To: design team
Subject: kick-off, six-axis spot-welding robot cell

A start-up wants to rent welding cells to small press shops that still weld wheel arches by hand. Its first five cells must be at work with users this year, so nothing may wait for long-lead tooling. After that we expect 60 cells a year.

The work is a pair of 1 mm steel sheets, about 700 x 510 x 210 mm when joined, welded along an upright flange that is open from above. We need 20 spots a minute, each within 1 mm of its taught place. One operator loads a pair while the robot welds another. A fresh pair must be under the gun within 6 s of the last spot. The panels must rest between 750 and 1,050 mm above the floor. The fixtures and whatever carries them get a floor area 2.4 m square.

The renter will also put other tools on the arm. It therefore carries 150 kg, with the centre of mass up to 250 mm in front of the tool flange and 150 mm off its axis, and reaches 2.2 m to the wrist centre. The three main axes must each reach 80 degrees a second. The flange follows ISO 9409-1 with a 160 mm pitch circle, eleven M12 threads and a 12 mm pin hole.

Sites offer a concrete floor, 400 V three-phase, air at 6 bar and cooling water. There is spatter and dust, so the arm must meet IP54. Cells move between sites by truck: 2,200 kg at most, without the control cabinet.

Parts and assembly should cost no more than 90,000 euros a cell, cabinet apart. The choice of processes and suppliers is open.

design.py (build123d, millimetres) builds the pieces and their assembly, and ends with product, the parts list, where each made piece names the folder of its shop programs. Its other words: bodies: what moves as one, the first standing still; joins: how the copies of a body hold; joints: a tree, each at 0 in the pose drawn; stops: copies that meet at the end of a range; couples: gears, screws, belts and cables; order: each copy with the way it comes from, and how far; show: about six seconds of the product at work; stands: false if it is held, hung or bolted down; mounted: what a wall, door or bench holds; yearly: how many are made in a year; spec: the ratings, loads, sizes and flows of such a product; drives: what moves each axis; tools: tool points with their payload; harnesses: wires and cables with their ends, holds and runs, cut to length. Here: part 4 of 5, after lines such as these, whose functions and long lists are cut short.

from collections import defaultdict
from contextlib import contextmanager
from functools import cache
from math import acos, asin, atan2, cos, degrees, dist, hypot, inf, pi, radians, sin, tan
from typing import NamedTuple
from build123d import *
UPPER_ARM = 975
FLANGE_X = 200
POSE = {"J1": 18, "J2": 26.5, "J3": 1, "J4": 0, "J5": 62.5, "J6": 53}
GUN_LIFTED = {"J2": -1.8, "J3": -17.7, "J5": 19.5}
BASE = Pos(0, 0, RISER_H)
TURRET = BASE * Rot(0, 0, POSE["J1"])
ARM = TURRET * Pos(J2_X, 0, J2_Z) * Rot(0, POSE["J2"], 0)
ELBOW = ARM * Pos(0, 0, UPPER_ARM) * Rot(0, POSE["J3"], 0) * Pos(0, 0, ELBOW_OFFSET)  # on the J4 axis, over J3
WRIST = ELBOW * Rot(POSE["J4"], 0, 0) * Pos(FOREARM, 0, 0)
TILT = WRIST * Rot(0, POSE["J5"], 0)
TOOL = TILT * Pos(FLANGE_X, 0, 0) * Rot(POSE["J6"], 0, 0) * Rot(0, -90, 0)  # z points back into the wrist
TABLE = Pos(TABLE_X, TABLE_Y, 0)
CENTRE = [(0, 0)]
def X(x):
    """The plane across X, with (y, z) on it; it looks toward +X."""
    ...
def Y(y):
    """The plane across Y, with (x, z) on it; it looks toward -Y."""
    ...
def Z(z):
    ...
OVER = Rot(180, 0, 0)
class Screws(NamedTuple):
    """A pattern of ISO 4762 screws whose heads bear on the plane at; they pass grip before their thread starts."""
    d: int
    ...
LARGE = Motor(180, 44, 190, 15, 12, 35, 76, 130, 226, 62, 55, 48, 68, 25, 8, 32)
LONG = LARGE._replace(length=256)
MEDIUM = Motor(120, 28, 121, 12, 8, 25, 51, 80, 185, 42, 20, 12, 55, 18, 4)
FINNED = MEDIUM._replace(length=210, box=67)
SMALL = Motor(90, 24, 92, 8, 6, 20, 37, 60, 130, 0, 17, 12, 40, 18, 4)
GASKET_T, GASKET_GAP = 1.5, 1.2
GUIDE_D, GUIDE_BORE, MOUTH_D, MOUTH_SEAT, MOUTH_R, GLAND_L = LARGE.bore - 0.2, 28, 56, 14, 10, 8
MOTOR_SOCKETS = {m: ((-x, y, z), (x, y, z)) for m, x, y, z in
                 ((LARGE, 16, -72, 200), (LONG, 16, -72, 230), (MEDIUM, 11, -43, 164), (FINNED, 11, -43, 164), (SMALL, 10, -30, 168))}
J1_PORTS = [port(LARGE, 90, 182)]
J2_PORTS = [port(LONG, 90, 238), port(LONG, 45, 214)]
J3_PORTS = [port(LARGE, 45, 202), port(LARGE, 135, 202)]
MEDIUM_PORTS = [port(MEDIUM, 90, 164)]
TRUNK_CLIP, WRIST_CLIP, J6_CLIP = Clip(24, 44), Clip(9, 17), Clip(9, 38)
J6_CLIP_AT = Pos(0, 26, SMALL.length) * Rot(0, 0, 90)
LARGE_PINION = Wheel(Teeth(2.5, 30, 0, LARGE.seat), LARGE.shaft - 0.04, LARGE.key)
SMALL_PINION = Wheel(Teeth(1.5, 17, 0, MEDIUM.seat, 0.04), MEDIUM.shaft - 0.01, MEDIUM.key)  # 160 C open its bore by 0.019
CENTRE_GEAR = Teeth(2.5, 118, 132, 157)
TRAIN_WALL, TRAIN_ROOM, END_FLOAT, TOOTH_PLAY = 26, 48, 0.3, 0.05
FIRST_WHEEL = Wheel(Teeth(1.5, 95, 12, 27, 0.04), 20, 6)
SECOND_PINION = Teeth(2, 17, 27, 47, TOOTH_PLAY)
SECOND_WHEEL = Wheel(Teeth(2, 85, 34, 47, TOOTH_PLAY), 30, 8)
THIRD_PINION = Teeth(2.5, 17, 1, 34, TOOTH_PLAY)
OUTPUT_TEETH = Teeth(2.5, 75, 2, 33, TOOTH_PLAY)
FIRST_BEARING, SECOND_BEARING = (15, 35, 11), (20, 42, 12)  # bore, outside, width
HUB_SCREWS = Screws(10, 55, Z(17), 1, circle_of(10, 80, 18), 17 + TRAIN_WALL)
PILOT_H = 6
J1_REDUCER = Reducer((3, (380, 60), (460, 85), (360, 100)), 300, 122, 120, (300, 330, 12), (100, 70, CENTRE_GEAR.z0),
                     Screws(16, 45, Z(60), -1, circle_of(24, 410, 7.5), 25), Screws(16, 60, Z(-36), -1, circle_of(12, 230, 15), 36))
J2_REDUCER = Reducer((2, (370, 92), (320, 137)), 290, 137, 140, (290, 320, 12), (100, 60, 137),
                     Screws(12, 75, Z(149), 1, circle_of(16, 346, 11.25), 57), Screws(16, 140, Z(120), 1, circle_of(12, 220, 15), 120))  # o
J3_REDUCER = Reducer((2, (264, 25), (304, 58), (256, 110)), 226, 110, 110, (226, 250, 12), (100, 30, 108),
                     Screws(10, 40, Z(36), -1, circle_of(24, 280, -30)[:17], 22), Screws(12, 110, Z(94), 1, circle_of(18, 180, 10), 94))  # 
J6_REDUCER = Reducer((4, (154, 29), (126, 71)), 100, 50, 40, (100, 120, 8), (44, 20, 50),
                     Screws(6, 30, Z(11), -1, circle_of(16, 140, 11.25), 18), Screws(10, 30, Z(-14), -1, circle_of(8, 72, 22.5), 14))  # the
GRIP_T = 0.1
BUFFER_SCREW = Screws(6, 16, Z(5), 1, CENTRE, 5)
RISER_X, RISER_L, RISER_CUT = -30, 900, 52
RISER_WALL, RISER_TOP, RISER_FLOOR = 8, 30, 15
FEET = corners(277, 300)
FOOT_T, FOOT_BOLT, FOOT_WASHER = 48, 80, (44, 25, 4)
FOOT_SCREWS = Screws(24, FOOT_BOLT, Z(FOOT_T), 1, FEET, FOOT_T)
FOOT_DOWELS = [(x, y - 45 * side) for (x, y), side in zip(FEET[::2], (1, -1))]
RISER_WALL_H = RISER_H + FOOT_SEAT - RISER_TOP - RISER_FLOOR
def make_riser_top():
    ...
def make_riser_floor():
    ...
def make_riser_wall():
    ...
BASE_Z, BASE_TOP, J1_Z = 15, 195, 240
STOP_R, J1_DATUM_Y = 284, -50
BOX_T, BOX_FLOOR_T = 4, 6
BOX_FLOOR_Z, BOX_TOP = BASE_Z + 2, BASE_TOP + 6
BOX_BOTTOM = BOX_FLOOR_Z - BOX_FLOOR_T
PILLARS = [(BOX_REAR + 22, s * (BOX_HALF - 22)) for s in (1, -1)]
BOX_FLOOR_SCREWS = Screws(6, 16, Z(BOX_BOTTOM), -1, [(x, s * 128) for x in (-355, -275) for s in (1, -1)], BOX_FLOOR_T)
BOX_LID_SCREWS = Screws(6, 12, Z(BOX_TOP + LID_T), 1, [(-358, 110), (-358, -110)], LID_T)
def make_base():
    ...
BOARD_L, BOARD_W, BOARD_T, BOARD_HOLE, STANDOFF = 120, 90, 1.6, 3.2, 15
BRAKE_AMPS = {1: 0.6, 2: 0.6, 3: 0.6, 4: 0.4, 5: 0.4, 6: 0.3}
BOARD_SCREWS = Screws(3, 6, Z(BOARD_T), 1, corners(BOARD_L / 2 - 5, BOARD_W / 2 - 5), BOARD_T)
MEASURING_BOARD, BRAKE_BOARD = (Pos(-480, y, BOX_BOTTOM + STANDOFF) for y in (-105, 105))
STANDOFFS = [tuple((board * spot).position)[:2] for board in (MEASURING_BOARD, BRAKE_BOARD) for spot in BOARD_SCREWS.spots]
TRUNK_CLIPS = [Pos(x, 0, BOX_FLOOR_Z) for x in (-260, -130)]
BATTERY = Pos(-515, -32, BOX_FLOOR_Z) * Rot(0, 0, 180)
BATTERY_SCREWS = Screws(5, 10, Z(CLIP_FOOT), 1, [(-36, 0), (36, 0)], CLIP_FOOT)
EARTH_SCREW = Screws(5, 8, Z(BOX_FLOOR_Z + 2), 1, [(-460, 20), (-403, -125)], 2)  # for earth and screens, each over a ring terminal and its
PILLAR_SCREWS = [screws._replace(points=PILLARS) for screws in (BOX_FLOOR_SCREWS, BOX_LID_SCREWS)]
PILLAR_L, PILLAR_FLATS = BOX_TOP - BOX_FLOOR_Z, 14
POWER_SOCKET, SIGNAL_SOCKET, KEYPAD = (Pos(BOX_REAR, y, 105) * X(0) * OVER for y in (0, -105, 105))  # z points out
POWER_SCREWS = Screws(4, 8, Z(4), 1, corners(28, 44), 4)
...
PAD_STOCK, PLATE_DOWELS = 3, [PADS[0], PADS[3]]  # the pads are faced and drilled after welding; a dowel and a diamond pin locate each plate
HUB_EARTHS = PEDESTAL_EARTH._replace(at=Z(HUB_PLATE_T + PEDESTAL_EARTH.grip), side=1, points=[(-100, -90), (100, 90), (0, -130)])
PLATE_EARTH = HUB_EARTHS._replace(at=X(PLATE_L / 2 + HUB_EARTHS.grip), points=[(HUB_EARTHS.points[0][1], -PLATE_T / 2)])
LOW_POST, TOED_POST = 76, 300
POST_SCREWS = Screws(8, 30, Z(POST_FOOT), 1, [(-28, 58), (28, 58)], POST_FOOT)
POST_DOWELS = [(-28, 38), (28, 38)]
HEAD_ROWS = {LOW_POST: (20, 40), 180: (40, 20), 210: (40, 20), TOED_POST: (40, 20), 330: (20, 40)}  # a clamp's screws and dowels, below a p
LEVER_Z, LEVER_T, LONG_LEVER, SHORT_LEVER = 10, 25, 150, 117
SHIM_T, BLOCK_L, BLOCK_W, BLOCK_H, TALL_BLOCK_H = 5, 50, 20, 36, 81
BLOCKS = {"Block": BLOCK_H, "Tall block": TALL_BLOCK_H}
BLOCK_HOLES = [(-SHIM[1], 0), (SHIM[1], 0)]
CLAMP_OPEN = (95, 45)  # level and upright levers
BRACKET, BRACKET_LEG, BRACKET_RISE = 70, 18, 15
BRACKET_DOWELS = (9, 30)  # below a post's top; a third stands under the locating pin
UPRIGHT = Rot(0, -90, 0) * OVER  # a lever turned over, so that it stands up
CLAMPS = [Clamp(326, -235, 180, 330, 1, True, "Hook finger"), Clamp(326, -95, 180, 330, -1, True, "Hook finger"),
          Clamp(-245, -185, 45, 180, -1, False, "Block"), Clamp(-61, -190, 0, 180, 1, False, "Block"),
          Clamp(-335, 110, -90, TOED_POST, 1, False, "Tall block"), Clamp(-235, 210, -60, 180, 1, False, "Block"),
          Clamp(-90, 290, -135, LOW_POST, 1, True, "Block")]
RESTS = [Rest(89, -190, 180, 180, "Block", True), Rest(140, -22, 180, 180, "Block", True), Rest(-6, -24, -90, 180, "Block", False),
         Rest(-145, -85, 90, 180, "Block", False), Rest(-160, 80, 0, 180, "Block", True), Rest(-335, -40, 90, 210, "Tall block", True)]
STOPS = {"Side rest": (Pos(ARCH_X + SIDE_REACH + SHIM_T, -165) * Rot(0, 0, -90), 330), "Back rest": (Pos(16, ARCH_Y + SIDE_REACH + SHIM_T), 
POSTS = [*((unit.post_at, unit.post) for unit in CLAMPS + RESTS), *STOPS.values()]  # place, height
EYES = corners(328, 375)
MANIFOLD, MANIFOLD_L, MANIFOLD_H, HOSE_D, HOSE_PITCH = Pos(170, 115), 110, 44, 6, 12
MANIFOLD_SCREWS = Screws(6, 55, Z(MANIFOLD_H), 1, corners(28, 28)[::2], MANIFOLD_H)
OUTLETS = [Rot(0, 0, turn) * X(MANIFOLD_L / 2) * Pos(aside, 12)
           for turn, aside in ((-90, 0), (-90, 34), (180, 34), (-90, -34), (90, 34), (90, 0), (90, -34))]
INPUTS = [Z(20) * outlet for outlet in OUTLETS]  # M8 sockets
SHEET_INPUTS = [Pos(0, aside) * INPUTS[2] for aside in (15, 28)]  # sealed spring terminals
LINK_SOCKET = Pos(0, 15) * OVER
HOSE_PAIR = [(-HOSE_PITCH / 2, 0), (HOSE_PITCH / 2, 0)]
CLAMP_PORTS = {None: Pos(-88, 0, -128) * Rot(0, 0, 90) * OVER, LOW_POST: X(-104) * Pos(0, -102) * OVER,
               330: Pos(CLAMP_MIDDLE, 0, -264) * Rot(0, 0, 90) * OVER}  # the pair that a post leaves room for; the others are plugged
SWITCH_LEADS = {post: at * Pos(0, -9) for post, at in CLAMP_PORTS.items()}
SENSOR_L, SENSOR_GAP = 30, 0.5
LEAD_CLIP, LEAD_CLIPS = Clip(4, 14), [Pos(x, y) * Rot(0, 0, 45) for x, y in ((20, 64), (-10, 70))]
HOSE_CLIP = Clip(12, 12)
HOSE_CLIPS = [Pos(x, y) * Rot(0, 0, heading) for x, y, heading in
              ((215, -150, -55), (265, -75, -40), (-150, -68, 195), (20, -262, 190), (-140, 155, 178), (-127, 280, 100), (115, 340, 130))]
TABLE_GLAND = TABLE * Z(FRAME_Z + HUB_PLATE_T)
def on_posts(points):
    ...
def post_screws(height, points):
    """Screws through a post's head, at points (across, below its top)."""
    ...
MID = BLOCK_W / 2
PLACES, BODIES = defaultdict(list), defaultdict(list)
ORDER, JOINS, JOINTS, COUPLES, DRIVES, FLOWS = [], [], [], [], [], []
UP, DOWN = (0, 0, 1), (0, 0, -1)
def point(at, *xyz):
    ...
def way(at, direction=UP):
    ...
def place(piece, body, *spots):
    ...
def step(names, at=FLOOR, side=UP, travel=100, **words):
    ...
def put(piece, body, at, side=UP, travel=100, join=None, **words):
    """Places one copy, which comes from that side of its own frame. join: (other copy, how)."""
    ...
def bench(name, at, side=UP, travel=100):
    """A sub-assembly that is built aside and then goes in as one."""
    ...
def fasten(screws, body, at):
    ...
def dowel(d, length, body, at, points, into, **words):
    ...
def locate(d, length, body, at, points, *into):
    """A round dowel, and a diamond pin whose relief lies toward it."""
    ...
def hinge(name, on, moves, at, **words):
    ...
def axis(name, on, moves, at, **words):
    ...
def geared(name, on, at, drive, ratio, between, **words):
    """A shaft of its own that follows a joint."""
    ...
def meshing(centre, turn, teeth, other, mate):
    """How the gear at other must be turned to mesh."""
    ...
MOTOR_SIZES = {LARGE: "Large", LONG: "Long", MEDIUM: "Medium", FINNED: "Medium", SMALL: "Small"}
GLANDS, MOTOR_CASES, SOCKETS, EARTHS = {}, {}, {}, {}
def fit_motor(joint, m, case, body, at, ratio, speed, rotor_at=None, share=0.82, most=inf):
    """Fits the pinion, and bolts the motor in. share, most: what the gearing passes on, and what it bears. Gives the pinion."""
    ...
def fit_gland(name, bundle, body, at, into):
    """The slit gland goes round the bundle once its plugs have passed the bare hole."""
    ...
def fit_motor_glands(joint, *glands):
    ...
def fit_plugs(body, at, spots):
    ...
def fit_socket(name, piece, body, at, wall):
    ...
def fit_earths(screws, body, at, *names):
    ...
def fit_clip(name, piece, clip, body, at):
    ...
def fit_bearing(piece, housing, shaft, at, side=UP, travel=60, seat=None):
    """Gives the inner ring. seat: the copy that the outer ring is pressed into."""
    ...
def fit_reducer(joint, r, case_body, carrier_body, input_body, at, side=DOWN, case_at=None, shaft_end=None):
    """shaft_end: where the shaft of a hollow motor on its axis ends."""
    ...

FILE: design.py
def fit_train(joint, housing, output_body, at, centres, main_bearing):
    """The output wheel and the two pinion shafts. Gives that wheel, the motor's place as turned to mesh, and the wheel that it drives."""
    gears = [(OUTPUT_TEETH, THIRD_PINION), (SECOND_WHEEL.teeth, SECOND_PINION), (FIRST_WHEEL.teeth, SMALL_PINION.teeth)]
    turns = [0]
    for (teeth, mate), a, b in zip(gears, centres, centres[1:]):
        turns.append(meshing(a, turns[-1], teeth, b, mate))
    spots = [at * Pos(*centre) * Rot(0, 0, turn) for centre, turn in zip(centres, turns)]
    stages = [("First", f"{joint} first shaft", spots[2], FIRST_BEARING), ("Second", f"{joint} second shaft", spots[1], SECOND_BEARING)]
    lower = {which: fit_bearing(f"{which} bearing", housing, body, spot * Z(-size[2])) for which, body, spot, size in stages}
    put("Hub shim", output_body, at)
    wheel = put("Output wheel", output_body, at, join=(main_bearing, "press"))
    fasten(HUB_SCREWS, output_body, at)
    shafts, wheels = {}, {}
    for which, body, spot, _ in stages:
        with bench(body, spot):
            shafts[which] = put(f"{which} shaft", body, spot)
            put(f"{which} key", body, spot, (1, 0, 0), 20)
            wheels[which] = put(f"{which} wheel", body, spot, DOWN if which == "First" else UP, 50, (shafts[which], "press"))
    for which, body, spot, _ in stages:
        upper = fit_bearing(f"{which} bearing", housing, body, spot * Z(TRAIN_ROOM))
        JOINS.extend([inner, shafts[which], "press"] for inner in (lower[which], upper))
    geared(f"{joint} second shaft", housing, spots[1], joint, OUTPUT_TEETH.count / THIRD_PINION.count, [shafts["Second"], wheel])
    geared(f"{joint} first shaft", housing, spots[2], f"{joint} second shaft", -SECOND_WHEEL.teeth.count / SECOND_PINION.count, [shafts["First"], wheels["Second"]])
    return wheel, spots[3], wheels["First"]


TRAIN_RATIO = OUTPUT_TEETH.count * SECOND_WHEEL.teeth.count * FIRST_WHEEL.teeth.count / SMALL_PINION.teeth.count ** 3
TRAIN_PEAK = 1200  # N m; the drive's current is limited to what teeth and bearings bear
J1_RATIO, J2_RATIO, J3_RATIO, J6_RATIO = 51, 271, 211, 121  # of the reducers


def fit_train_motor(joint, m, case, housing, at, spot, wheel, speed):
    pinion = fit_motor(joint, m, case, housing, at, TRAIN_RATIO, speed, spot * Z(-TRAIN_WALL) * OVER, 0.92, TRAIN_PEAK)
    geared(f"{joint} motor", housing, spot, f"{joint} first shaft", -FIRST_WHEEL.teeth.count / SMALL_PINION.teeth.count, [pinion, wheel])


def build_riser():
    at = Pos(RISER_X, 0)
    floor = put("Riser floor", "ground", at)
    walls = [put("Riser wall", "ground", at * Z(RISER_FLOOR) * Rot(0, 0, turn), UP, 200, (floor, "weld")) for turn in (0, 180)]  # MAG fillets
    top = put("Riser top", "ground", at * Z(RISER_FLOOR + RISER_WALL_H))
    JOINS.extend([top, wall, "weld"] for wall in walls)
    locate(16, 40, "ground", BASE, FOOT_DOWELS, top)


def build_box():
    with bench("connector box", BASE, (-1, 0, 0), 320):
        floor = put("Box floor", "ground", BASE)
        wall = put("Box wall", "ground", BASE, join=(floor, "weld"))  # TIG, tight all round
        JOINS.append([put("Box front", "ground", BASE * BOX_FRONT, DOWN, 30, (floor, "weld")), wall, "weld"])
        studs = place("Standoff", "ground", *(BASE * Pos(x, y, BOX_BOTTOM) for x, y in STANDOFFS))
        step(studs, BASE, DOWN, 20)
        JOINS.extend([stud, floor, "press"] for stud in studs)  # self-clinching
        put("Measuring board", "ground", BASE * MEASURING_BOARD, UP, 200)
        put("Brake board", "ground", BASE * BRAKE_BOARD, UP, 200)
        for board in (MEASURING_BOARD, BRAKE_BOARD):
            fasten(BOARD_SCREWS, "ground", BASE * board)
        put("Battery", "ground", BASE * BATTERY)
        fasten(BATTERY_SCREWS, "ground", BASE * BATTERY)
        fasten(EARTH_SCREW, "ground", BASE)
        for name, at in zip(("box", "foot"), TRUNK_CLIPS):
            fit_clip(name, "Trunk clip", TRUNK_CLIP, "ground", BASE * at)
        step(place("Box pillar", "ground", *(BASE * Pos(x, y, BOX_FLOOR_Z + PILLAR_L / 2) for x, y in PILLARS)), travel=200)
        fasten(PILLAR_SCREWS[0], "ground", BASE)
        put("Power socket", "ground", BASE * POWER_SOCKET)
        fasten(POWER_SCREWS, "ground", BASE * POWER_SOCKET)
        fit_socket("signal", "Signal socket", "ground", BASE * SIGNAL_SOCKET, BOX_T)
        put("Keypad", "ground", BASE * KEYPAD)  # a button for each brake
        put("Button guard", "ground", BASE * KEYPAD)
        fasten(KEYPAD_SCREWS, "ground", BASE * KEYPAD)


def build_foot():
    gear = TURRET * Z(J1_Z)
    turret = put("Turret", "turret", TURRET)
    shaft, carrier = fit_reducer("J1", J1_REDUCER, "turret", "ground", "J1 centre gear", BASE * Z(J1_Z), DOWN, gear)
    fasten(J1_REDUCER.case_screws, "turret", gear)
    put("Lip seal 70", "turret", TURRET * Z(DECK_Z) * OVER, DOWN, 20, (turret, "press"))
    pin = put("Stop pin", "turret", TURRET * Pos(STOP_R, 0, SKIRT_Z), DOWN, 35)
    put("Stop sleeve", "turret", TURRET * Pos(STOP_R, 0, SKIRT_Z + STOP_PIN.outside[0][1]), DOWN, 55, (pin, "press"))
    put("Base", "ground", BASE, DOWN)
    fasten(J1_REDUCER.carrier_screws, "ground", BASE * Z(J1_Z))
    build_box()
    fasten(BOX_FLOOR_SCREWS, "ground", BASE)
    axis("J1", "ground", "turret", gear)
    geared("J1 centre gear", "turret", gear, "J1", -J1_RATIO, [shaft, carrier], unit=True)
    first = CENTRE_GEAR.count / LARGE_PINION.teeth.count
    turn = meshing((0, 0), -POSE["J1"], CENTRE_GEAR, (J1_MOTOR_X, 0), LARGE_PINION.teeth)
    rotor = TURRET * Pos(J1_MOTOR_X, 0, DECK_Z) * Rot(0, 0, turn)
    pinion = fit_motor("J1", LARGE, "J1 motor case", "turret", TURRET * J1_MOTOR, first * J1_RATIO, 100, rotor)
    geared("J1 motor", "turret", rotor, "J1 centre gear", -first, [pinion, shaft])
    put("Sealing cap 32", "turret", TURRET * J1_MOTOR * Z(LARGE.floor - 7), UP, 80, ("J1 motor case-1", "press"))  # no cable takes this bore
    put("Cable mast", "turret", TURRET * Z(DECK_Z))
    fasten(MAST_SCREWS, "turret", TURRET * Z(DECK_Z))


def build_upper_arm():
    j2, j3 = ARM * ARM_J2, ARM * ARM_J3
    with bench("upper arm", j2, DOWN, 150):
        put("Upper arm", "upper arm", ARM)
        for name, at, (s, *_) in zip(("shoulder", "elbow"), ARM_CLAMPS, ARM_WINDOWS):  # in through the windows
            moves = [(0, 4, 0), (0, 0, s - at.position.Z), (0, -80, 0)]
            clamp = put("Arm clamp", "upper arm", ARM * at, path=[way(ARM, move) for move in moves])
            GLANDS[name] = {"by": clamp, "at": point(ARM * at, 0, 0, ARM_CLAMP_H), "along": way(ARM)}
            fasten(ARM_CLAMP_SCREWS, "upper arm", ARM * at)
        for at in ARM_BUFFERS:
            put("Buffer", "upper arm", ARM * at, UP, 30)
            fasten(BUFFER_SCREW, "upper arm", ARM * at)
        put("J2 carrier shim", "upper arm", j2 * Z(-GRIP_T))
        shoulder = fit_reducer("J2", J2_REDUCER, "turret", "upper arm", "J2 motor", j2, UP, TURRET * J2_GEAR, J2_LINER)
        put("J2 case shim", "turret", TURRET * J2_GEAR * Z(J2_REDUCER.case[-2][1]))
        fasten(J2_REDUCER.carrier_screws, "upper arm", j2)
        put("J3 carrier shim", "upper arm", j3 * Z(-GRIP_T))
        elbow = fit_reducer("J3", J3_REDUCER, "elbow", "upper arm", "J3 motor", j3, UP, ELBOW * J3_CASE, J3_LINER)
        put("J3 case shim", "elbow", ELBOW * J3_CASE * Z(J3_REDUCER.case[-2][1]))
        fasten(J3_REDUCER.carrier_screws, "upper arm", j3)
    fasten(J2_REDUCER.case_screws, "turret", TURRET * J2_GEAR)
    fit_motor("J2", LONG, "J2 motor case", "turret", TURRET * J2_MOTOR, J2_RATIO, 90, j2 * Z(J2_MOTOR_Y - J2_FACE))
    put("J2 guide tube", "upper arm", j2 * Z(MOUTH_SEAT - PILOT_H), UP, 440, ("J2 reducer carrier-1", "press"))
    axis("J2", "turret", "upper arm", j2)
    axis("J3", "upper arm", "elbow", j3)
    geared("J2 motor", "turret", j2, "J2", J2_RATIO, shoulder, unit=True)
    geared("J3 motor", "elbow", j3, "J3", -J3_RATIO, elbow, unit=True)


def build_elbow():
    along, gears = ELBOW * X(0), ELBOW * J4_TRAIN
    with bench("elbow", ELBOW * J3_GEAR):
        housing = put("Elbow housing", "elbow", ELBOW)
        fit_plugs("elbow", ELBOW, ELBOW_PLUGS)
        nose = fit_bearing("Nose bearing", "elbow", "forearm", along * Z(NOSE_BEARING_X), UP, 110, housing)
        put("Lip seal 170", "elbow", along * Z(NOSE_X) * OVER, DOWN, 60, (housing, "press"))
        with bench("forearm", along, UP, 380):  # on the bench, a long driver reaches the wrist's screws along the tube
            put("Forearm tube", "forearm", along, join=(nose, "press"))
            build_wrist()
            fasten(WRIST_SCREWS, "forearm", along)
        tail = fit_bearing("Tail bearing", "elbow", "forearm", gears * Z(-TAIL_BEARING[2]), seat=housing)
        wheel, *drive = fit_train("J4", "elbow", "forearm", gears, J4_CENTRES, tail)
        put("Cable sleeve", "forearm", gears, UP, 80, (wheel, "press"))
        dowel(8, 20, "elbow", gears * Z(J4_JOINT), J4_DOWELS, housing)
        with bench("J4 cover", gears):
            cover = put("Elbow gear cover", "elbow", gears)
            put("Lip seal 45", "elbow", gears * Z(TRAIN_ROOM + SLEEVE_SEAL[2]) * OVER, UP, 40, (cover, "press"))
        fasten(J4_COVER_SCREWS, "elbow", gears)
        fit_train_motor("J4", FINNED, "J4 motor case", "elbow", ELBOW * J4_MOTOR, *drive, 150)
    fasten(J3_REDUCER.case_screws, "elbow", ELBOW * J3_CASE)
    fit_motor("J3", LARGE, "J3 motor case", "elbow", ELBOW * J3_MOTOR, J3_RATIO, 90, ARM * ARM_J3 * Z(J3_MOTOR_Y - J3_FACE))
    put("J3 guide tube", "upper arm", ARM * ARM_J3 * Z(MOUTH_SEAT - PILOT_H), UP, 370, ("J3 reducer carrier-1", "press"))
    axis("J4", "elbow", "forearm", along, after=GUN_LIFTED)


def build_tilt_body():
    gear, flange = TILT * J6_GEAR, TOOL * Z(FLANGE_X - J6_FACE)
    put("Tilt body", "tilt", TILT)
    with bench("J6 drive", gear, DOWN, 240):
        between = fit_reducer("J6", J6_REDUCER, "tilt", "tool", "J6 motor", flange, DOWN, gear)
        fit_motor("J6", SMALL, "Small motor case", "tilt", TILT * J6_MOTOR, J6_RATIO, 190, flange * Z(J6_REDUCER.case[-1][1]))
        fit_clip("tilt", "J6 clip", J6_CLIP, "tilt", TILT * J6_MOTOR * J6_CLIP_AT)
    fasten(J6_REDUCER.case_screws, "tilt", gear)
    for plug in J6_PLUGS:
        put("Small oil plug", "tilt", gear * plug.at, UP, 12)
    put("Tool flange", "tool", TOOL, DOWN, 20)
    fasten(J6_REDUCER.carrier_screws, "tool", flange)
    axis("J6", "tilt", "tool", gear * OVER, after=GUN_LIFTED)
    geared("J6 motor", "tilt", gear * OVER, "J6", J6_RATIO, between, unit=True)


def build_wrist():
    gears, idle, tilted = WRIST * J5_TRAIN, WRIST * J5_IDLE, TILT * J5_TRAIN
    with bench("wrist", WRIST * X(0)):
        housing = put("Wrist housing", "forearm", WRIST)
        with bench("tilt body", WRIST * X(0), UP, 300):
            build_tilt_body()
        for cheek in (gears, idle):
            put("Lip seal 100", "forearm", cheek * Z(-FORK_BEARING[2] - FORK_SEAL[2] - 2), UP, 60, (housing, "press"))
        near, far = (fit_bearing("Fork bearing", "forearm", "tilt", cheek * Z(-FORK_BEARING[2]), seat=housing) for cheek in (gears, idle))
        put("Hub shim", "tilt", TILT * J5_IDLE)
        put("Trunnion", "tilt", TILT * J5_IDLE, join=(far, "press"))
        fasten(TRUNNION_SCREWS, "tilt", TILT * J5_IDLE)
        wheel, *drive = fit_train("J5", "forearm", "tilt", tilted, [tuple((tilted.inverse() * gears * Pos(*c)).position)[:2] for c in J5_CENTRES], near)
        put("Sealing cap 45", "tilt", tilted * Z(18), UP, 60, (wheel, "press"))
        dowel(8, 20, "forearm", gears * Z(J5_JOINT), J5_DOWELS, housing)
        put("Wrist gear cover", "forearm", gears)
        fasten(J5_COVER_SCREWS, "forearm", gears)
        fit_train_motor("J5", MEDIUM, "Medium motor case", "forearm", WRIST * J5_MOTOR, *drive, 120)
        fit_clip("cheek", "Wrist clip", WRIST_CLIP, "forearm", WRIST * WRIST_CLIP_AT)
        dowel(10, 24, "forearm", WRIST * X(NECK_X) * OVER, WRIST_DOWEL, housing)
    axis("J5", "forearm", "tilt", idle, after={"J6": TAIL_HEADING - 90 - POSE["J6"]})


def close_arm():
    """What goes on once the harness is laid."""
    gears = ELBOW * J4_TRAIN * Z(COVER_TOP)
    fit_gland("front", 24, "ground", BASE * BOX_FRONT * BOX_GLAND, "Box front-1")
    fit_gland("mast", 24, "turret", TURRET * Z(DECK_Z + MAST_H + MAST_T), "Cable mast-1")
    fit_motor_glands("J1", ("J1 motor", 11, J1_PORTS[0]))
    fit_motor_glands("J2", ("J2 axis", 20, Z(LONG.floor)), ("J2 trunk", 19, J2_PORTS[0]), ("J2 motor", 11, J2_PORTS[1]))
    fit_motor_glands("J3", ("J3 axis", 20, Z(LARGE.floor)), ("to wrist", 13, J3_PORTS[0]), ("to J4", 9, J3_PORTS[1]))
    for joint in ("J4", "J5"):
        fit_motor_glands(joint, (f"{joint} motor", 9, MEDIUM_PORTS[0]))
    fit_gland("duct", 13, "elbow", gears * Pos(*DUCT), "Elbow gear cover-1")
    fit_gland("J4 axis", 13, "elbow", gears, "Elbow gear cover-1")
    fit_gland("neck", 13, "forearm", WRIST * X(BULKHEAD_X + 8), "Wrist housing-1")  # from the motor bay
    for joint in ("J1", "J2", "J3", "J4", "J5"):
        close_motor(joint)
    put("Cable guard", "turret", TURRET * Z(DECK_Z), UP, 215)
    step(place("Washer", "turret", *(TURRET * Pos(x, y, DECK_Z + GUARD_FOOT) for x, y in GUARD_SCREWS.points)), travel=GUARD_H)
    fasten(GUARD_SCREWS, "turret", TURRET)
    for piece, body, face in (("Elbow gasket", "elbow", gears), ("Wrist gasket", "forearm", WRIST * J5_IDLE), ("Tilt gasket", "tilt", TILT * X(TILT_REAR) * OVER)):
        put(piece, body, face * Z(GASKET_GAP - GASKET_T))
    for piece, body, at, screws in (("Elbow cap", "elbow", ELBOW * J4_TRAIN, CAP_SCREWS), ("Wrist cable cover", "forearm", WRIST * J5_IDLE, CABLE_COVER_SCREWS),
                                    ("Tilt cap", "tilt", TILT * TILT_CAP_AT, TILT_CAP_SCREWS)):
        put(piece, body, at)
        fasten(screws, body, at)
    with bench("box lid", BASE):
        put("Box gasket", "ground", BASE * Z(BOX_TOP - FOAM_T), DOWN, 20, (put("Box lid", "ground", BASE), "glue"))
    for screws in (BOX_LID_SCREWS, PILLAR_SCREWS[1]):
        fasten(screws, "ground", BASE)
    for piece, at in ARM_STOPPERS.items():
        put(piece, "upper arm", ARM * at, UP, 30, ("Upper arm-1", "press"))
    fit_plugs("turret", TURRET, [*TURRET_PLUGS, Z(J1_Z) * J1_DRAIN])
    fit_plugs("forearm", WRIST * J5_TRAIN, J5_PLUGS)


def close_motor(joint):
    m, _, at, body = MOTOR_CASES[joint]
    size = "Large" if m.flats == LARGE.flats else "Medium"
    put(f"{size} lid gasket", body, at * Z(m.length + GASKET_GAP - GASKET_T), UP, 30)
    put(f"{size} motor lid", body, at * Z(m.length + GASKET_GAP), UP, 30)
    fasten(m.lid_screws, body, at)


def build_jaw(k, name, holder, body):
    """Gives the holder's copy."""
    rod, at, lead = TOOL * Pos(PIVOTS[k][0], JAW_Y), TOOL * HOLDERS[k], TOOL * Y(0) * Pos(PIVOTS[k][0], LEAD_Z)
    tip, collar = (rod * Z(z) * Rot(0, 0, 180 * k) for z in (TIP_Z, ROD_END))
    with bench(f"jaw {k + 1}", TOOL * Y(0), UP, 100):
        lever = put(name, body, at)
        put("Bar bush", body, lead, DOWN, 20, (lever, "press"))
        put("Arm sleeve", body, rod, DOWN, 60)
        with bench(f"cooled arm {k + 1}", rod, DOWN):
            plug = put("Water plug", body, rod)
            put("Water tube", body, tip, DOWN, 20, (plug, "press"))  # it is straight until the electrode bends it
            arm = put("Gun arm", body, rod, DOWN, 300, (plug, "glue"))  # retaining compound seals the plug, and the bus bar pins it
            put("Electrode ring", body, rod * Z(ROD_END + ELECTRODE_SEAT + 0.4 * ELECTRODE_RING[1]), DOWN, 120)
            put("Electrode collar", body, collar, DOWN, 100, (arm, "clamp"))
            electrode = put("Electrode", body, tip, DOWN, 120, (arm, "clamp"))
            fasten(COLLAR_SCREW, body, collar)
            put("Electrode cap", body, tip * CAP_AT, UP, 20, (electrode, "press"))
        put("Bus bar", body, lead, DOWN, 40)
        fasten(holder.nose_screws, body, at)
        fit_water("Water fitting", body, rod, WATER_PORTS, 2)
    return lever


def fit_water(piece, body, at, ports, bore):
    inlet, outlet = (at * spot for spot in ports.spots)
    step(place(piece, body, inlet, outlet), inlet, UP, 20)
    FLOWS.append({"of": "water", "bar": 4, "in": point(inlet, 0, 0, FITTING_L - 2), "out": point(outlet, 0, 0, FITTING_L - 2), "bore": bore})


def build_gun():
    drive, front_at = TOOL * GUN_DRIVE_AT, TOOL * FRONT_PLATE_AT
    with bench("gun adapter", TOOL, DOWN, 30):
        adapter = put("Gun adapter", "tool", TOOL)
        dowel(12, 20, "tool", TOOL, TOOL_HOLES[:1], adapter)
        dowel(8, 20, "tool", TOOL * Z(-ADAPTER_T) * OVER, [(x, -y) for x, y in GUN_DOWELS], adapter)
    fasten(ADAPTER_SCREWS, "tool", TOOL)
    with bench("gun", TOOL, DOWN, 30):
        rear = put("Gun rear plate", "tool", TOOL * REAR_PLATE_AT)
        dowel(8, 24, "tool", drive * OVER, [(x, -y) for x, y in GUN_DRIVE_DOWELS], rear)
        unit = place("Gun drive case", "tool", drive) + place("Gun drive output", "gun arm", drive)
        step(unit, drive, DOWN, 120)
        fasten(GUN_DRIVE_SCREWS, "tool", drive)
        put("Fixed pivot", "tool", TOOL * Y(0) * Pos(*PIVOTS[1]))
        put("Jaw pin", "tool", TOOL * Y(0) * Pos(*JAW_PIN_AT[0]))
        build_jaw(1, "Fixed holder", FIXED_HOLDER, "tool")
        JOINS.append([build_jaw(0, "Moving holder", MOVING_HOLDER, "gun arm"), unit[1], "clamp"])
        fasten(MOVING_HOLDER.tail_screws, "gun arm", TOOL * HOLDERS[0])
        with bench("gun front", front_at, UP, 40):
            front = put("Gun front plate", "tool", front_at)
            for x, z in PIVOTS:
                put("Pivot bush", "tool", front_at * Pos(x, z, GUN_PLATE_T), UP, 30, (front, "press"))
        fasten(JAW_SCREW, "tool", TOOL)
        put("Gun base", "tool", TOOL)
        for screws in HANGER_SCREWS:
            fasten(screws, "tool", TOOL)
        for name, (piece, at) in zip(("gun power", "gun resolver"), GUN_SOCKETS.items()):
            SOCKETS[name] = (put(piece, "tool", TOOL * at, UP, 30), TOOL * at)
        put("Transformer", "tool", TOOL, way(TAIL, (1, 0, 0)), 150)
        fasten(TRANSFORMER_SCREWS, "tool", TOOL)
        fit_water("Wide water fitting", "tool", TOOL, TRANSFORMER_PORTS, 6)
        put("Earth resistor", "tool", TOOL * EARTH_RESISTOR, UP, 60)
        fasten(RESISTOR_SCREWS, "tool", TOOL * EARTH_RESISTOR)
        step(place("Shunt", "tool", TOOL) + place("Shunt end", "gun arm", TOOL), TOOL, DOWN, 100)
        put("Pole bar", "tool", TOOL, DOWN)
        for screws, body in zip((*BAR_SCREWS, *POLE_SCREWS), ("gun arm", "tool", "tool", "tool")):
            fasten(screws, body, TOOL)
        put("Gun cover", "tool", TOOL, DOWN, 450)
        for screws in GUN_COVER_SCREWS:
            fasten(screws, "tool", TOOL)
    for spot, xy in zip(GUN_SCREWS.spots, GUN_SCREWS.points):  # J6 turns each out from under the wrist
        put(GUN_SCREWS.name, "tool", TOOL * spot, path=[way(TOOL, (0, 0, GUN_SCREWS.length + 2)), way(TOOL, xy)])
    hinge("gun", "tool", "gun arm", drive * OVER, range=[0, GUN_OPEN])
    DRIVES.append({"joint": "gun", "by": unit, "rated": 300, "peak": 750, "speed": 60, "brake": True})

def build_table():
    slew, gearbox = TABLE * Z(SLEW_Z), TABLE * TABLE_GEARBOX
    output = gearbox * Rot(0, 0, meshing((0, 0), 0, RING_TEETH, (-1, 0), TABLE_PINION.teeth))
    ratio = RING_TEETH.count / TABLE_PINION.teeth.count
    with bench("table drive", TABLE):
        pedestal = put("Pedestal", "ground", TABLE)
        for spot in BUTTON_SEATS.spots:
            put("Rest button", "ground", TABLE * spot, UP, 20, (pedestal, "press"))
        races = place("Slewing ring inner", "ground", slew) + place("Slewing ring outer", "table", slew)
        unit = [place(f"Table gearbox {part}", body, at)[0] for part, body, at in
                (("case", "ground", gearbox), ("input", "table motor", gearbox * Z(-GEARBOX_DROP)), ("output", "table pinion", output))]
        step(unit)
        fasten(GEARBOX_SCREWS, "ground", gearbox)
        step(races)
        fasten(SLEW_SCREWS, "ground", slew)
        for nipple in SLEW_NIPPLES:
            put("Grease nipple", "ground", slew * nipple.spots[0], UP, 10)
        pinion = put("Table pinion", "table pinion", output * Z(PINION_Z), UP, 60, (unit[2], "press"))
        fit_motor("table", MEDIUM, "Medium motor case", "ground", TABLE * TABLE_MOTOR, GEARBOX_RATIO * ratio, 60)
        for name, (piece, at) in zip(("mains", "resolver", "air", "sensors"), TABLE_SOCKETS.items()):
            SOCKETS[name] = (put(piece, "ground", TABLE * at, UP, 30), TABLE * at)
        fit_motor_glands("table", ("table motor", 9, MEDIUM_PORTS[0]))
        close_motor("table")
        put("Hatch", "ground", TABLE * HATCH_AT, UP, 30)
        fasten(HATCH_SCREWS, "ground", TABLE * HATCH_AT)
        fasten(BONDING_SCREW, "ground", TABLE)
        fit_earths(PEDESTAL_EARTH, "ground", TABLE, "pedestal")
        put("Table drum", "ground", TABLE, UP, 150)
        fasten(DRUM_SCREWS, "ground", TABLE)
    hinge("table", "ground", "table", slew, range=[0, 180], after={"gun": GUN_OPEN} | GUN_LIFTED)
    geared("table pinion", "ground", output, "table", -ratio, [pinion, races[1]])
    geared("table motor", "ground", gearbox, "table pinion", GEARBOX_RATIO, unit[1:], unit=True)
    with bench("table rotor", TABLE, UP, 150):
        rotor = put("Table rotor", "table", TABLE * Z(ROTOR_Z))
        put("Table dog", "table", TABLE * Pos(0, -DOG_R, ROTOR_Z), DOWN, 50, (rotor, "press"))
        locate(12, 30, "table", TABLE * Z(FRAME_Z), HUB_DOWELS, rotor)
    with bench("table frame", TABLE):  # MAG fillets
        hub = put("Frame hub", "table", TABLE * Z(FRAME_Z))
        middle = TABLE * Z(FRAME_Z + FRAME_H / 2)
        rails = [put("Frame rail", "table", middle * Rot(0, 0, turn) * Pos(0, RAIL_Y), (0, 1, 0), 50, (hub, "weld")) for turn in (0, 180)]
        for turn in (0, 180):
            end = put("Frame end", "table", middle * Rot(0, 0, turn) * X(RAIL_L / 2))
            JOINS.extend([end, rail, "weld"] for rail in rails)
        for k, station in enumerate(STATIONS):
            pads = place("Frame pad", "table", *(station * Pos(x, y, -PLATE_T - PAD_T) for x, y in PADS))
            step(pads)
            JOINS.extend([pad, rails[(n + k) % 2], "weld"] for n, pad in enumerate(pads))
            locate(10, 24, "table", station * Z(-PLATE_T + 1), PLATE_DOWELS, *(pads[PADS.index(xy)] for xy in PLATE_DOWELS))
    fasten(ROTOR_SCREWS, "table", TABLE)
    fit_earths(HUB_EARTHS, "table", TABLE * Z(FRAME_Z), "frame 1", "frame 2", "frame")


def fit_block(piece, body, at, through):
    """A block on its shim; z of at leaves the face that carries it."""
    put("Shim", body, at)
    if piece in BLOCKS:
        block_at = at * Z(SHIM_T + BLOCKS[piece] / 2)
    else:
        block_at = at * Location(Plane((-SHORT_LEVER, -MID, SHIM_T), (0, 0, 1), (0, 1, 0)))
    name, = place(piece, body, block_at)
    step([name], at)
    fasten(Screws(8, 5 * round((through + SHIM_T + 11) / 5), Z(-through), -1, BLOCK_HOLES, through + SHIM_T), body, at)
    return name


def fit_rest(name, rest, at):
    top = at * Z(rest.post + BRACKET_RISE) * Rot(0, 0, -90)
    seat = top * Pos(BRACKET - BLOCK_L / 2, 0)
    with bench(name, at, UP, 200):
        bracket = put("Angle bracket", "table", top * Y(MID))
        anvil = fit_block(rest.block, "table", seat, BRACKET_LEG)
        if rest.pin:
            put("Locating pin", "table", seat * Z(SHIM_T + BLOCKS[rest.block]), UP, 20, (anvil, "press"))
            dowel(8, 32, "table", seat * OVER, CENTRE, bracket)
        else:
            put("Sheet sensor", "table", seat * Z(SHIM_T + BLOCK_H - SENSOR_GAP - SENSOR_L), UP, 35, (anvil, "glue"))
    fasten(post_screws(rest.post, [(0, 20), (0, 40)]), "table", at)
    if rest.pin:
        pins = at * Z(rest.post) * Y(2) * OVER
        dowel(6, 32, "table", pins, [(0, drop) for drop in BRACKET_DOWELS], bracket, path=[way(pins, (0, 0, 48)), [0, 0, 300]])
    return anvil


def fit_clamp(name, clamp, post, station):
    at, short = station * clamp.at, clamp.finger == "Hook finger"
    lever = at * UPRIGHT if clamp.upright else at
    with bench(name, station, UP, 300):
        unit = place("Clamp body", "table", at) + place("Short clamp lever" if short else "Long clamp lever", name, lever)
        step(unit)
        face = Z(LEVER_Z + LEVER_T) if clamp.upright else Z(LEVER_Z) * OVER
        fit_block(clamp.finger, name, lever * Pos(SHORT_LEVER if short else LONG_LEVER, 0) * face, LEVER_T)
    screwed, pinned = HEAD_ROWS[clamp.post]
    fasten(post_screws(clamp.post, [(-20, screwed), (20, screwed)]), "table", station * clamp.post_at)
    pins = station * clamp.post_at * Z(clamp.post - pinned) * Y(4) * OVER
    from_edge = {"path": [way(pins, (0, 0, 36)), way(at, (-300, 0, 0))]} if clamp.post == LOW_POST else {}
    dowel(8, 32, "table", pins, [(-20, 0), (20, 0)], post, **from_edge)
    hinge(name, "table", name, at * Y(0), range=[0, CLAMP_OPEN[clamp.upright]])
    DRIVES.append({"joint": name, "by": unit, "rated": 160, "peak": 160, "speed": 90})  # shut, its toggle stands past centre; open, the air holds it


def build_station(number, station):
    """The clamps are shimmed to a pair of sheets that lies on the rests."""
    plate = put("Fixture plate", "table", station)
    fasten(PLATE_SCREWS, "table", station)
    fit_earths(PLATE_EARTH, "table", station, f"plate {number}")
    step(place("Lifting eye", "table", *(station * Pos(*eye) for eye in EYES)), travel=30)
    put("Manifold", "table", station * MANIFOLD)
    fasten(MANIFOLD_SCREWS, "table", station * MANIFOLD)
    for k, at in enumerate(HOSE_CLIPS):
        fit_clip(f"clip {number}{k + 1}", "Hose clip", HOSE_CLIP, "table", station * at)
    for k, at in enumerate(LEAD_CLIPS):
        fit_clip(f"lead clip {number}{k + 1}", "Lead clip", LEAD_CLIP, "table", station * at)
    dowel(8, 24, "table", station, on_posts(POST_DOWELS), plate)
    posts = [put(f"Post {height}", "table", station * at, UP, 350) for at, height in POSTS]
    fasten(POST_SCREWS._replace(points=on_posts(POST_SCREWS.points)), "table", station)
    anvils = [fit_rest(f"rest {number}{k + 1}", rest, station * rest.post_at) for k, rest in enumerate(RESTS)]
    for piece, (post_at, height) in STOPS.items():
        at = station * post_at
        with bench(f"{piece.lower()} {number}", at, UP, 200):
            put("Long shim", "table", at * Y(0) * Pos(0, height - 30) * Rot(0, 0, 90))
            put(piece, "table", at * Pos(0, -SHIM_T, height) * Rot(0, 0, -90) * Y(MID), (1, 0, 0))
        fasten(post_screws(height, [(0, 20), (0, 40)]), "table", at)
    for piece, under in (("Upper sheet", anvils[:3]), ("Lower sheet", anvils[3:])):
        sheet = put(piece, "table", station, UP, 260)
        JOINS.extend([sheet, anvil, "rests"] for anvil in under)
    for k, clamp in enumerate(CLAMPS):
        fit_clamp(f"clamp {number}{k + 1}", clamp, posts[k], station)


def build_robot():
    """The arm is built and wired on a stand, and lowered onto its riser."""
    with bench("robot", BASE, UP, 500):
        build_foot()
        build_upper_arm()
        build_elbow()
        close_arm()
        build_gun()
    for spot, (x, y) in zip(FOOT_SCREWS.spots, FEET):
        put("Foot washer", "ground", BASE * spot, path=[[0, 0, 10], [x, y, 0]])
        put("Foot bolt", "ground", BASE * spot * Z(FOOT_WASHER[2]), path=[[0, 0, FOOT_BOLT + 2], [x, y, 0]])


def build_cell():
    BODIES["ground"] = []
    build_table()
    build_station(1, STATIONS[0])
    build_station(2, STATIONS[1])
    fit_gland("hub", 17, "table", TABLE_GLAND, "Frame hub-1")
    build_riser()
    build_robot()


# ---------------------------------------------------------------- wiring
# The drives, their fuses and the two-channel stop circuit stand in a cabinet of their own, and each cell needs a fence of its own.
# The stop button opens the contactors and drops RELEASE. The drives work out the motors' heat: no thermistors are wired
# Motor phases, 400 V, from the drives through the power socket: J1 and J3 16 A (40 A peak), J2 23 A (58 A), J4 and J5 4 A (6 A), J6 2.5 A (7 A).
# At the axes' top speeds these windings give back 379, 374, 359, 326, 261 and 371 V.
# RELEASE, 24 V 2.9 A, from the cabinet's brake contactor and 4 A fuse through the brake board to all six brakes; +24V_BRAKE frees one brake by the keypad.
# +24V, 0.1 A, and RS-485 come through the signal socket to the measuring board, which excites and reads the six resolvers.
# The arm's wiring parts at plugs behind the upper arm's hatch and under the wrist's cable cover; each plug passes the hollow motors and the glands' holes.
# Through J2 and J3 the wires lie loose and greased in a braid. Its glands are closed with the joint in the middle of its range (J2 37.5, J3 -55 degrees),
# so each wire twists 270 and 400 degrees a metre at most, where robot cable of 4 mm bears 450.
# A resolver cable has three twisted pairs. Its screen has a pin in every plug, and is earthed at one end only: through the measuring board to the box's floor.
# The table's motor and brake, and its resolver, reach a seventh drive through two unlike sockets in the pedestal.
# The gun's servo (1.3 A, 3.3 A peak) has a power and a resolver socket of its own, its transformer a third, and its water six fittings.
# They take the cell's own hose pack, whose holders have threads in turret, upper arm, elbow, wrist and gun base.
# Air, 6 bar, comes from the cabinet's two valves through the pedestal's coupling and the table's middle to a manifold on each fixture.
# Each manifold's input module (24 V 0.3 A, IO-Link, by the same way) reads "open" and "shut" of its seven clamps, and a sensor under each sheet.
PHASES = {"U": "brown", "V": "black", "W": "grey", "PE": "green-yellow"}
MOTOR_LEADS = {"Large": ("Powerpole 2x2", "6 mm2 PTFE", 16), "Long": ("Powerpole 2x2", "6 mm2 PTFE", 23), "Medium": ("Mini-Fit 2x2", "1 mm2", 4),
               "Small": ("Mini-Fit 2x2", "0.75 mm2", 2.5)}  # plug, wire, A
RESOLVER_COLOURS = ("red", "yellow", "green", "black", "blue", "white", "grey")  # the last is the screen's drain wire, in a sleeve


def terminal(on, by, at, xyz, out, row=(1, 0, 0), **words):
    contact = {"mm2": 6} if by.startswith("Powerpole") else {}  # the 45 A contact
    return {"body" if on in BODIES else "on": on, "by": by, "at": point(at, *xyz), "out": way(at, out), "row": way(at, row), **contact, **words}


SIGNAL_PLUG, BRAKE_PINS, RESOLVER_PINS = "Micro-Fit 2x5", (5, 10), (1, 2, 3, 6, 7, 8, 4)
# Where a motor's two leads part: the link, the harnesses before and behind, and the mouths of the power and the signal plug; z points toward the motor.
ARM_PLUGS = {joint: ("upper arm", "Base", "Arm", ARM * Pos(x, -194, ARM_HATCH[0]), ARM * Pos(x, -170, ARM_HATCH[0])) for joint, x in (("J3", -36), ("J4", -12), ("J5", 12), ("J6", 36))}
WRIST_PLUGS = ("forearm", "Arm", "Tilt", *(WRIST * X(-300) * Pos(119, z) for z in (22, -4)))


def inline_plugs(joint, plugs, onward):
    link, before, after, *mouths = plugs
    kinds = {f"{joint} power": MOTOR_LEADS[MOTOR_SIZES[MOTOR_CASES[joint][0]]][0], f"{joint} signal": SIGNAL_PLUG}
    return {end + " in" * onward: terminal(link, by, at, (0, 0, 0), UP if onward else DOWN, keyed=f"coded and marked {joint}",
                                           mates=f"{before}.{end}" if onward else f"{after}.{end} in") for (end, by), at in zip(kinds.items(), mouths)}


def wire_on(harness, joint, plugs, until=None):
    """Carries a motor's leads on from the plugs of another harness."""
    harness["ends"] |= inline_plugs(joint, plugs, True)
    wire_motor(harness, joint, [f"{joint} power in.{pin}" for pin in (1, 2, 3, 4)], [f"{joint} signal in.{pin}" for pin in BRAKE_PINS], f"{joint} signal in", RESOLVER_PINS, until)


def resolver_cable(number, source, pins, other, other_pins):
    nets = [f"{winding}{number}" for winding in ("EXC", "SIN", "COS")] + ["GND", f"SIN{number}_N", f"COS{number}_N", "SCREEN"]
    cores = [[net, str(a), str(b), colour, 0.02] for net, a, b, colour in zip(nets, pins, other_pins, RESOLVER_COLOURS)]
    return {"kind": "7x0.08 screened robot cable, three twisted pairs and drain", "d": 3.9, "from": source, "to": other, "cores": cores}


def wire_motor(harness, joint, phases, brake, resolver, pins, until=None):
    """Adds a motor's two plugs, on the motor or where its leads part, and its wires from those ends and pins."""
    m, case, at, _ = MOTOR_CASES[joint]
    plug, section, amps = MOTOR_LEADS[MOTOR_SIZES[m]]
    number = int(joint[1]) if joint in POSE else 7
    on_motor = {f"{joint} {end}": terminal(case, by, at, socket, (0, 1, 0)) for end, by, socket in zip(("power", "signal"), (plug, SIGNAL_PLUG), MOTOR_SOCKETS[m])}
    harness["ends"] |= inline_plugs(joint, until, False) if until else on_motor
    for pin, (source, (phase, colour)) in enumerate(zip(phases, PHASES.items()), 1):
        live = phase != "PE"
        harness["wires"].append([f"{phase}{number}" if live else phase, source, f"{joint} power.{pin}", f"{section} flex 600 V {colour}", amps * live])
    for net, source, pin, colour in zip((f"BRAKE{number}", "0V_BRAKE"), brake, BRAKE_PINS, ("orange", "blue")):
        harness["wires"].append([net, source, f"{joint} signal.{pin}", f"0.25 mm2 flex 600 V {colour}", BRAKE_AMPS.get(number, 0.4)])
    harness["cables"].append(resolver_cable(number, resolver, pins, f"{joint} signal", RESOLVER_PINS))


def harness_of(name, after, ends, runs, **breakouts):
    stops = [stop for run in runs for stop in (run["via"] if isinstance(run, dict) else run)]
    holds = {name: hold for name, hold in GLANDS.items() if name in stops}
    return {"name": name, "after": after, "ends": ends, "holds": holds | breakouts, "runs": runs, "wires": [], "cables": []}


def breakout(at, xyz, along):
    return {"at": point(at, *xyz), "along": way(at, along)}


def tied(*via):
    return {"via": list(via), "cover": "ties"}


def sleeved(*via):
    return {"via": list(via), "cover": "sleeve"}


def braided(*via):
    return {"via": list(via), "cover": "braid"}


def behind(socket, by, **words):
    copy, at = SOCKETS[socket]
    return terminal(copy, by, at, (0, 0, -22), DOWN, **words)


def power_contacts(numbers):
    socket = BASE * POWER_SOCKET * Z(-14)
    grid = {str(n): (9 * ((n - 1) % 4) - 13.5, 10 * ((n - 1) // 4) - 30, 0) for n in numbers}
    middle = [sum(xyz[k] for xyz in grid.values()) / len(grid) for k in range(3)]
    return terminal("Power socket-1", "spring", socket, middle, DOWN, pins={n: point(socket, *xyz) for n, xyz in grid.items()})


def last(piece):
    return f"{piece}-{len(PLACES[piece])}"


def base_harness():
    ends = {"mains": power_contacts(range(1, 25)), "brakes": {"board": "Brake board-1", "ref": "J2"},
            "main axes": {"board": "Measuring board-1", "ref": "J2", "keyed": "coding rib A"},
            "wrist axes": {"board": "Measuring board-1", "ref": "J3", "keyed": "coding rib B"}}
    harness = harness_of("Base", last("J3 guide tube"), ends, [
        tied("mains", 160, "fan"),
        ["brakes", 160, point(BASE, -495, 55, 80), "fan"],
        ["main axes", 170, point(BASE, -500, -45, 85), "fan"],
        ["wrist axes", 140, point(BASE, -474, -45, 80), "fan"],
        tied("fan", 35, "front", 122, "box", 131, "foot"),
        sleeved("foot", 520, point(BASE, -32, 0, 95), point(BASE, 0, 0, 200), "mast"),
        sleeved("mast", 200, point(TURRET, -30, 0, 595), "J1 motor"),
        ["J1 motor", 155, "J1 power"],
        ["J1 motor", 160, "J1 signal"],
        sleeved("mast", 345, point(TURRET, 0, 30, 565), point(TURRET, 10, 140, 592), "fork"),
        sleeved("fork", 185, point(TURRET, 205, 280, 582), "J2 motor"),
        sleeved("fork", 195, "J2 trunk"),
        ["J2 power", 168, "J2 motor"],
        ["J2 signal", 150, "J2 motor"],
        ["J2 trunk", 115, "J2 axis"],
        braided("J2 axis", 715, point(ARM, 0, -118, 0), point(ARM, 0, -162, 18), point(ARM, 0, -180, 70), "shoulder"),
        *(tied("shoulder", length, f"{joint} {end}") for joint in ARM_PLUGS for end, length in (("power", 218), ("signal", 224))),
    ], fan=breakout(BASE * BOX_FRONT * BOX_GLAND, (0, 0, 32), DOWN), fork=breakout(TURRET, (100, 228, 592), (0.9, 0.4, 0)))
    for k, joint in enumerate(POSE):
        first = 3 * (k % 3)
        wire_motor(harness, joint, [f"mains.{4 * k + n}" for n in (1, 2, 3, 4)], (f"brakes.{k + 1}", f"brakes.{k + 7}"),
                   "main axes" if k < 3 else "wrist axes", [*(first + n for n in (1, 2, 3, 12, 13, 14)), (10, 11, 21)[k % 3]], ARM_PLUGS.get(joint))
    return harness


def arm_harnesses():
    cap, base = ELBOW * J4_TRAIN, base_harness()
    arm = harness_of("Arm", base["after"], {}, [
        *(tied(f"{joint} {end} in", length, "elbow") for joint in ARM_PLUGS for end, length in (("power", 178), ("signal", 188))),
        braided("elbow", 665, point(ARM, 0, -232, UPPER_ARM - 80), point(ARM, 0, -213, UPPER_ARM - 20), point(ARM, 0, -166, UPPER_ARM), "J3 axis"),
        ["J3 axis", 85, "J3 power"],
        ["J3 axis", 90, "J3 signal"],
        ["J3 axis", 120, "to J4"],
        sleeved("to J4", 75, "J4 motor"),
        ["J4 motor", 95, "J4 power"],
        ["J4 motor", 100, "J4 signal"],
        ["J3 axis", 120, "to wrist"],
        sleeved("to wrist", 165, point(cap, *DUCT, -16), "duct", 275, point(cap, 165, 75, 104), point(cap, 38, 17, 104), "J4 axis"),
        ["J4 axis", 642, "neck", 173, "J5 motor", 95, "J5 power"],
        ["J5 motor", 100, "J5 signal"],
        tied("neck", 250, point(WRIST, -425, 60, 28), point(WRIST, -375, 117, 24), "J6 power"),
        tied("neck", 255, point(WRIST, -425, 60, -24), point(WRIST, -375, 117, -14), "J6 signal"),
    ])
    tilt = harness_of("Tilt", base["after"], {}, [
        tied("J6 power in", 165, "cheek"),
        tied("J6 signal in", 165, "cheek"),
        ["cheek", 290, point(WRIST, -35, 122, 0), point(TILT, 0, 92, 0), point(TILT, -32, 56, 0), "tilt", 48, "J6 power"],
        ["tilt", 51, "J6 signal"],
    ])
    for joint, plugs in ARM_PLUGS.items():
        wire_on(arm, joint, plugs, WRIST_PLUGS if joint == "J6" else None)
    wire_on(tilt, "J6", WRIST_PLUGS)
    return [base, arm, tilt]


def box_lead(name, source, board, ref, length, wires):
    """wires: net, pin at the source, pin on the board, size, amps."""
    harness = harness_of(name, "@connector box", {"source": source, "board": {"board": board, "ref": ref}}, [])
    run = ["source", length, "board"]
    harness["runs"] = [{"via": run, "cover": "twisted"} if wires[1:] else run]
    harness["wires"] = [[net, f"source.{a}", f"board.{b}", size, amps] for net, a, b, size, amps in wires]
    return harness


def earth_lead():
    stud = terminal(f"{EARTH_SCREW.name}-1", "ring M5", BASE, (*EARTH_SCREW.points[0], BOX_FLOOR_Z), (-1, 0, 0), UP)
    harness = harness_of("Earth", "@connector box", {"source": power_contacts([28]), "stud": stud}, [["source", 120, "stud"]])
    harness["wires"] = [["PE", "source.28", "stud.1", "6 mm2 green-yellow"]]
    return harness


def box_leads():
    return [
        earth_lead(),
        box_lead("Screens", terminal(f"{EARTH_SCREW.name}-2", "ring M5", BASE, (*EARTH_SCREW.points[1], BOX_FLOOR_Z), (0, 1, 0), UP), "Measuring board-1", "J6", 100,
                 [("SCREEN", 1, 1, "0.75 mm2 black", 0)]),
        box_lead("Brake supply", power_contacts((25, 26, 27)), "Brake board-1", "J1", 125,
                 [("+24V_BRAKE", 25, 1, "0.75 mm2 red", 0.6), ("RELEASE", 26, 2, "0.75 mm2 orange", 2.9), ("0V_BRAKE", 27, 4, "0.75 mm2 blue", 2.9)]),
        box_lead("Signal", behind("signal", "solder", pitch=4), "Measuring board-1", "J1", 105,
                 [(net, pin, pin, f"0.25 mm2 {colour}", 0.1) for pin, (net, colour) in
                  enumerate((("+24V", "red"), ("GND", "black"), ("RS485_A", "white"), ("RS485_B", "green")), 1)]),
        box_lead("Battery", terminal("Battery-1", "lead", BASE * BATTERY, (-27, 0, 10), (-1, 0, 0), (0, 1, 0), pitch=3), "Measuring board-1", "J4", 100,
                 [("VBAT", 1, 1, "AWG26 red", 0.01), ("GND", 2, 2, "AWG26 black", 0.01)]),
        box_lead("Keypad", terminal("Keypad-1", "JST XH 7", BASE * KEYPAD, (0, 0, -10), DOWN), "Brake board-1", "J3", 140,
                 [*((f"PUSH{n}", n, n, "AWG26 white", 0.01) for n in BRAKE_AMPS), ("0V_BRAKE", 7, 7, "AWG26 blue", 0.01)]),
    ]


def gun_leads():
    """The servo's own two leads: phases, earth and brake in a sealed sleeve, and the resolver's cable. Both are soldered to their sockets, and the joints potted."""
    outlets = {"power": ((-PIVOT_X - GUN_MOTOR_D / 2, GUN_SOCKETS["Motor socket"].position.Y, PIVOT_Z), (-1, 0, 0), (0, 1, 0)),
               "resolver": ((15 - PIVOT_X, GUN_DRIVE_L, PIVOT_Z - 24), (0, 1, 0), (1, 0, 0))}
    power, resolver = (harness_of(f"Gun {name}", SOCKETS["gun resolver"][0], {
        "servo": terminal("Gun drive case-1", "lead", TOOL, *outlet, pitch=1),
        "socket": behind(f"gun {name}", "solder", pitch=2)}, []) for name, outlet in outlets.items())
    power["runs"], resolver["runs"] = [{"via": ["servo", 68, "socket"], "cover": "shrink"}], [["servo", 95, "socket"]]
    leads = [*((f"{phase}8", colour, 1.3) for phase, colour in list(PHASES.items())[:3]), ("PE", PHASES["PE"], 0), ("BRAKE8", "orange", 0.3), ("0V_BRAKE", "blue", 0.3)]
    power["wires"] = [[net, f"servo.{pin}", f"socket.{pin}", f"0.75 mm2 PTFE flex 600 V {colour}", amps] for pin, (net, colour, amps) in enumerate(leads, 1)]
    resolver["cables"] = [resolver_cable(8, "socket", range(1, 8), "servo", range(1, 8))]
    return [power, resolver]


def table_harness():
    ends = {"mains": behind("mains", "solder", pitch=3.6), "resolver": behind("resolver", "solder", pitch=3)}
    harness = harness_of("Table", SOCKETS["resolver"][0], ends,
                         [["mains", 200, "table motor", 95, "table power"], ["resolver", 240, "table motor", 100, "table signal"]])
    wire_motor(harness, "table", [f"mains.{n}" for n in (1, 2, 3, 4)], ("mains.5", "mains.6"), "resolver", range(1, 8))
    return harness


def with_hoses(harness, source, *others):
    harness["cables"] = [{"kind": "PU hose 6x4", "d": HOSE_D, "from": source, "to": other} for other in others for _ in HOSE_PAIR]
    return harness


def sensor_cable(source, other, signals, first_pin=0):
    """Pins as IEC 60947-5-2: 1 plus, 3 minus, 4 and 2 the signals."""
    cores = zip(("+24V_IO", "0V_IO", *signals), (1, 3, 4, 2), ("brown", "blue", "black", "white"))
    return {"kind": "4x0.14 robot cable", "d": 3.9, "from": source, "to": other,
            "cores": [[net, str(first_pin + pin), str(pin), colour, 0.3] for net, pin, colour in cores]}


TABLE_EARTH = "10 mm2 flex green-yellow"


def earth_ring(name, out):
    """out: the way the wire leaves, in the product's frame."""
    copy, at = EARTHS[name]
    return terminal(copy, "ring M6", Pos(at.position), (0, 0, 0), out, way(at))


def plate_earth(number):
    ends = {"frame": earth_ring(f"frame {number}", way(STATIONS[number - 1], (-1, 0, 0))), "plate": earth_ring(f"plate {number}", DOWN)}
    return harness_of(f"Plate earth {number}", f"Manifold-{number}", ends, [["frame", 110, "plate"]]) | {"wires": [["PE", "frame.1", "plate.1", TABLE_EARTH]]}


def air_supply():
    ends = {"air": behind("air", "fitting", pitch=HOSE_D), "sensors": behind("sensors", "solder", pitch=2)}
    runs = [["air", 805, point(TABLE, -120, 130, 130), point(TABLE, 0, 0, 330), "hub"], ["sensors", 825, point(TABLE, -110, 165, 125), point(TABLE, 12, 16, 330), "hub"]]
    ends |= {"pedestal": earth_ring("pedestal", (0, 1, 0)), "frame": earth_ring("frame", (0, 1, 0))}
    runs += [["pedestal", 285, "hub", 140, "frame"]]
    forks = {}
    for k, at in enumerate(STATIONS, 1):
        ends[f"station {k}"] = terminal(f"Manifold-{k}", "fitting", at * MANIFOLD, (0, 0, 0), DOWN, pitch=HOSE_PITCH)
        ends[f"link {k}"] = terminal(f"Manifold-{k}", "M8 4", at * MANIFOLD * LINK_SOCKET, (0, 0, 0), UP)
        forks[f"fork {k}"] = breakout(at, (290, 82, -52), (-0.96, 0.28, 0))
        runs += [["hub", 335, point(at, 520, 18, -48), point(at, 400, 50, -52), f"fork {k}"], [f"fork {k}", 155, f"station {k}"], [f"fork {k}", 155, f"link {k}"]]
    harness = with_hoses(harness_of("Air", "Manifold-2", ends, runs, **forks), "air", "station 1", "station 2")
    harness["cables"] += [sensor_cable("sensors", f"link {k}", [f"LINK{k}"], 4 * (k - 1)) for k in (1, 2)]
    harness["wires"] = [["PE", "pedestal.1", "frame.1", TABLE_EARTH]]
    return harness


# From the manifold to the clip, and on to the clamp: the hoses' and the lead's first length, their second, and the points that it is led through.
HOSE_WAYS = [(230, 200, 295, [(268, -218, 22), (338, -235, 70)]), (160, 135, 225, [(338, -100, 60)]),
             (320, 295, 385, [(-290, -140, 10), (-328, -205, 28), (-312, -245, 80)]), (385, 355, 315, [(-90, -262, 10), (-142, -228, 26), (-150, -192, 85)]),
             (320, 325, 395, [(-260, 172, 34), (-325, 195, 105)]), (375, 365, 330, [(-175, 350, 10), (-255, 335, 20), (-279, 290, 80)]), (205, 180, 165, [(40, 392, 9)])]
SHEET_WAYS = [(108, 250, [(-14, 10, 50), (-6, -24, 140)]), (138, 340, [(-60, -10, 34), (-125, -70, 70), (-145, -85, 140)])]


def clamp_hoses(number, k):
    station, clamp, (first, lead, second, through) = STATIONS[number - 1], CLAMPS[k], HOSE_WAYS[k]
    manifold, body, tag = f"Manifold-{number}", f"Clamp body-{(number - 1) * len(CLAMPS) + k + 1}", f"{number}{k + 1}"
    post = clamp.post if clamp.post in CLAMP_PORTS else None
    ends = {"manifold": terminal(manifold, "fitting", station * MANIFOLD * OUTLETS[k], (0, 0, 0), UP, pitch=HOSE_PITCH),
            "clamp": terminal(body, "fitting", station * clamp.at * CLAMP_PORTS[post], (0, 0, 0), UP, pitch=HOSE_PITCH),
            "input": terminal(manifold, "M8 4", station * MANIFOLD * INPUTS[k], (0, 0, 0), UP, keyed=f"marked {k + 1}, as its hoses"),
            "switches": terminal(body, "lead", station * clamp.at * SWITCH_LEADS[post], (0, 0, 0), UP, pitch=1)}
    points = [point(station, *xyz) for xyz in through]
    runs = [["manifold", first, f"clip {tag}", second, *points, "clamp"], ["input", lead, f"clip {tag}", second + 3, *points, "switches"]]
    harness = with_hoses(harness_of(f"Hoses {tag}", f"@clamp {number}{len(CLAMPS)}", ends, runs), "manifold", "clamp")
    harness["cables"].append(sensor_cable("input", "switches", (f"SHUT{tag}", f"OPEN{tag}")))
    return harness


def sheet_lead(number, k):
    station, (first, second, through), copy = STATIONS[number - 1], SHEET_WAYS[k], len(SHEET_WAYS) * (number - 1) + k
    ends = {"input": terminal(f"Manifold-{number}", "spring", station * MANIFOLD * SHEET_INPUTS[k], (0, 0, 0), UP, pitch=2.5),
            "sensor": terminal(f"Sheet sensor-{copy + 1}", "lead", PLACES["Sheet sensor"][copy], (0, 0, 0), DOWN, pitch=1)}
    run = ["input", first, f"lead clip {number}{k + 1}", second, *(point(station, *xyz) for xyz in through), "sensor"]
    return harness_of(f"Sheet {number}{k + 1}", f"@clamp {number}{len(CLAMPS)}", ends, [run]) | {"cables": [sensor_cable("input", "sensor", [f"SHEET{number}{k + 1}"])]}


def copies(name, shape):
    return [at * shape for at in PLACES[name]]


build_cell()

if __name__ == "__main__":
    assembly = Compound(children=[
        *copies("Riser floor", make_riser_floor()),  # Riser floor
        *copies("Riser wall", make_riser_wall()),  # Riser wall
        *copies("Riser top", make_riser_top()),  # Riser top
        *copies("Base", make_base()),  # Base
        *copies("Foot bolt", make_foot_bolt()),  # Foot bolt
        *copies("Foot washer", make_sleeve(*FOOT_WASHER)),  # Foot washer
        *copies("Box floor", make_box_floor()),  # Box floor
        *copies("Box wall", make_box_wall()),  # Box wall
        *copies("Box front", make_box_front()),  # Box front
        *copies("Box lid", make_box_lid()),  # Box lid
        *copies("Box gasket", make_box_gasket()),  # Box gasket
        *copies("Box pillar", make_box_pillar()),  # Box pillar
        *copies("Standoff", make_sleeve(4.2, 3, STANDOFF)),  # Standoff
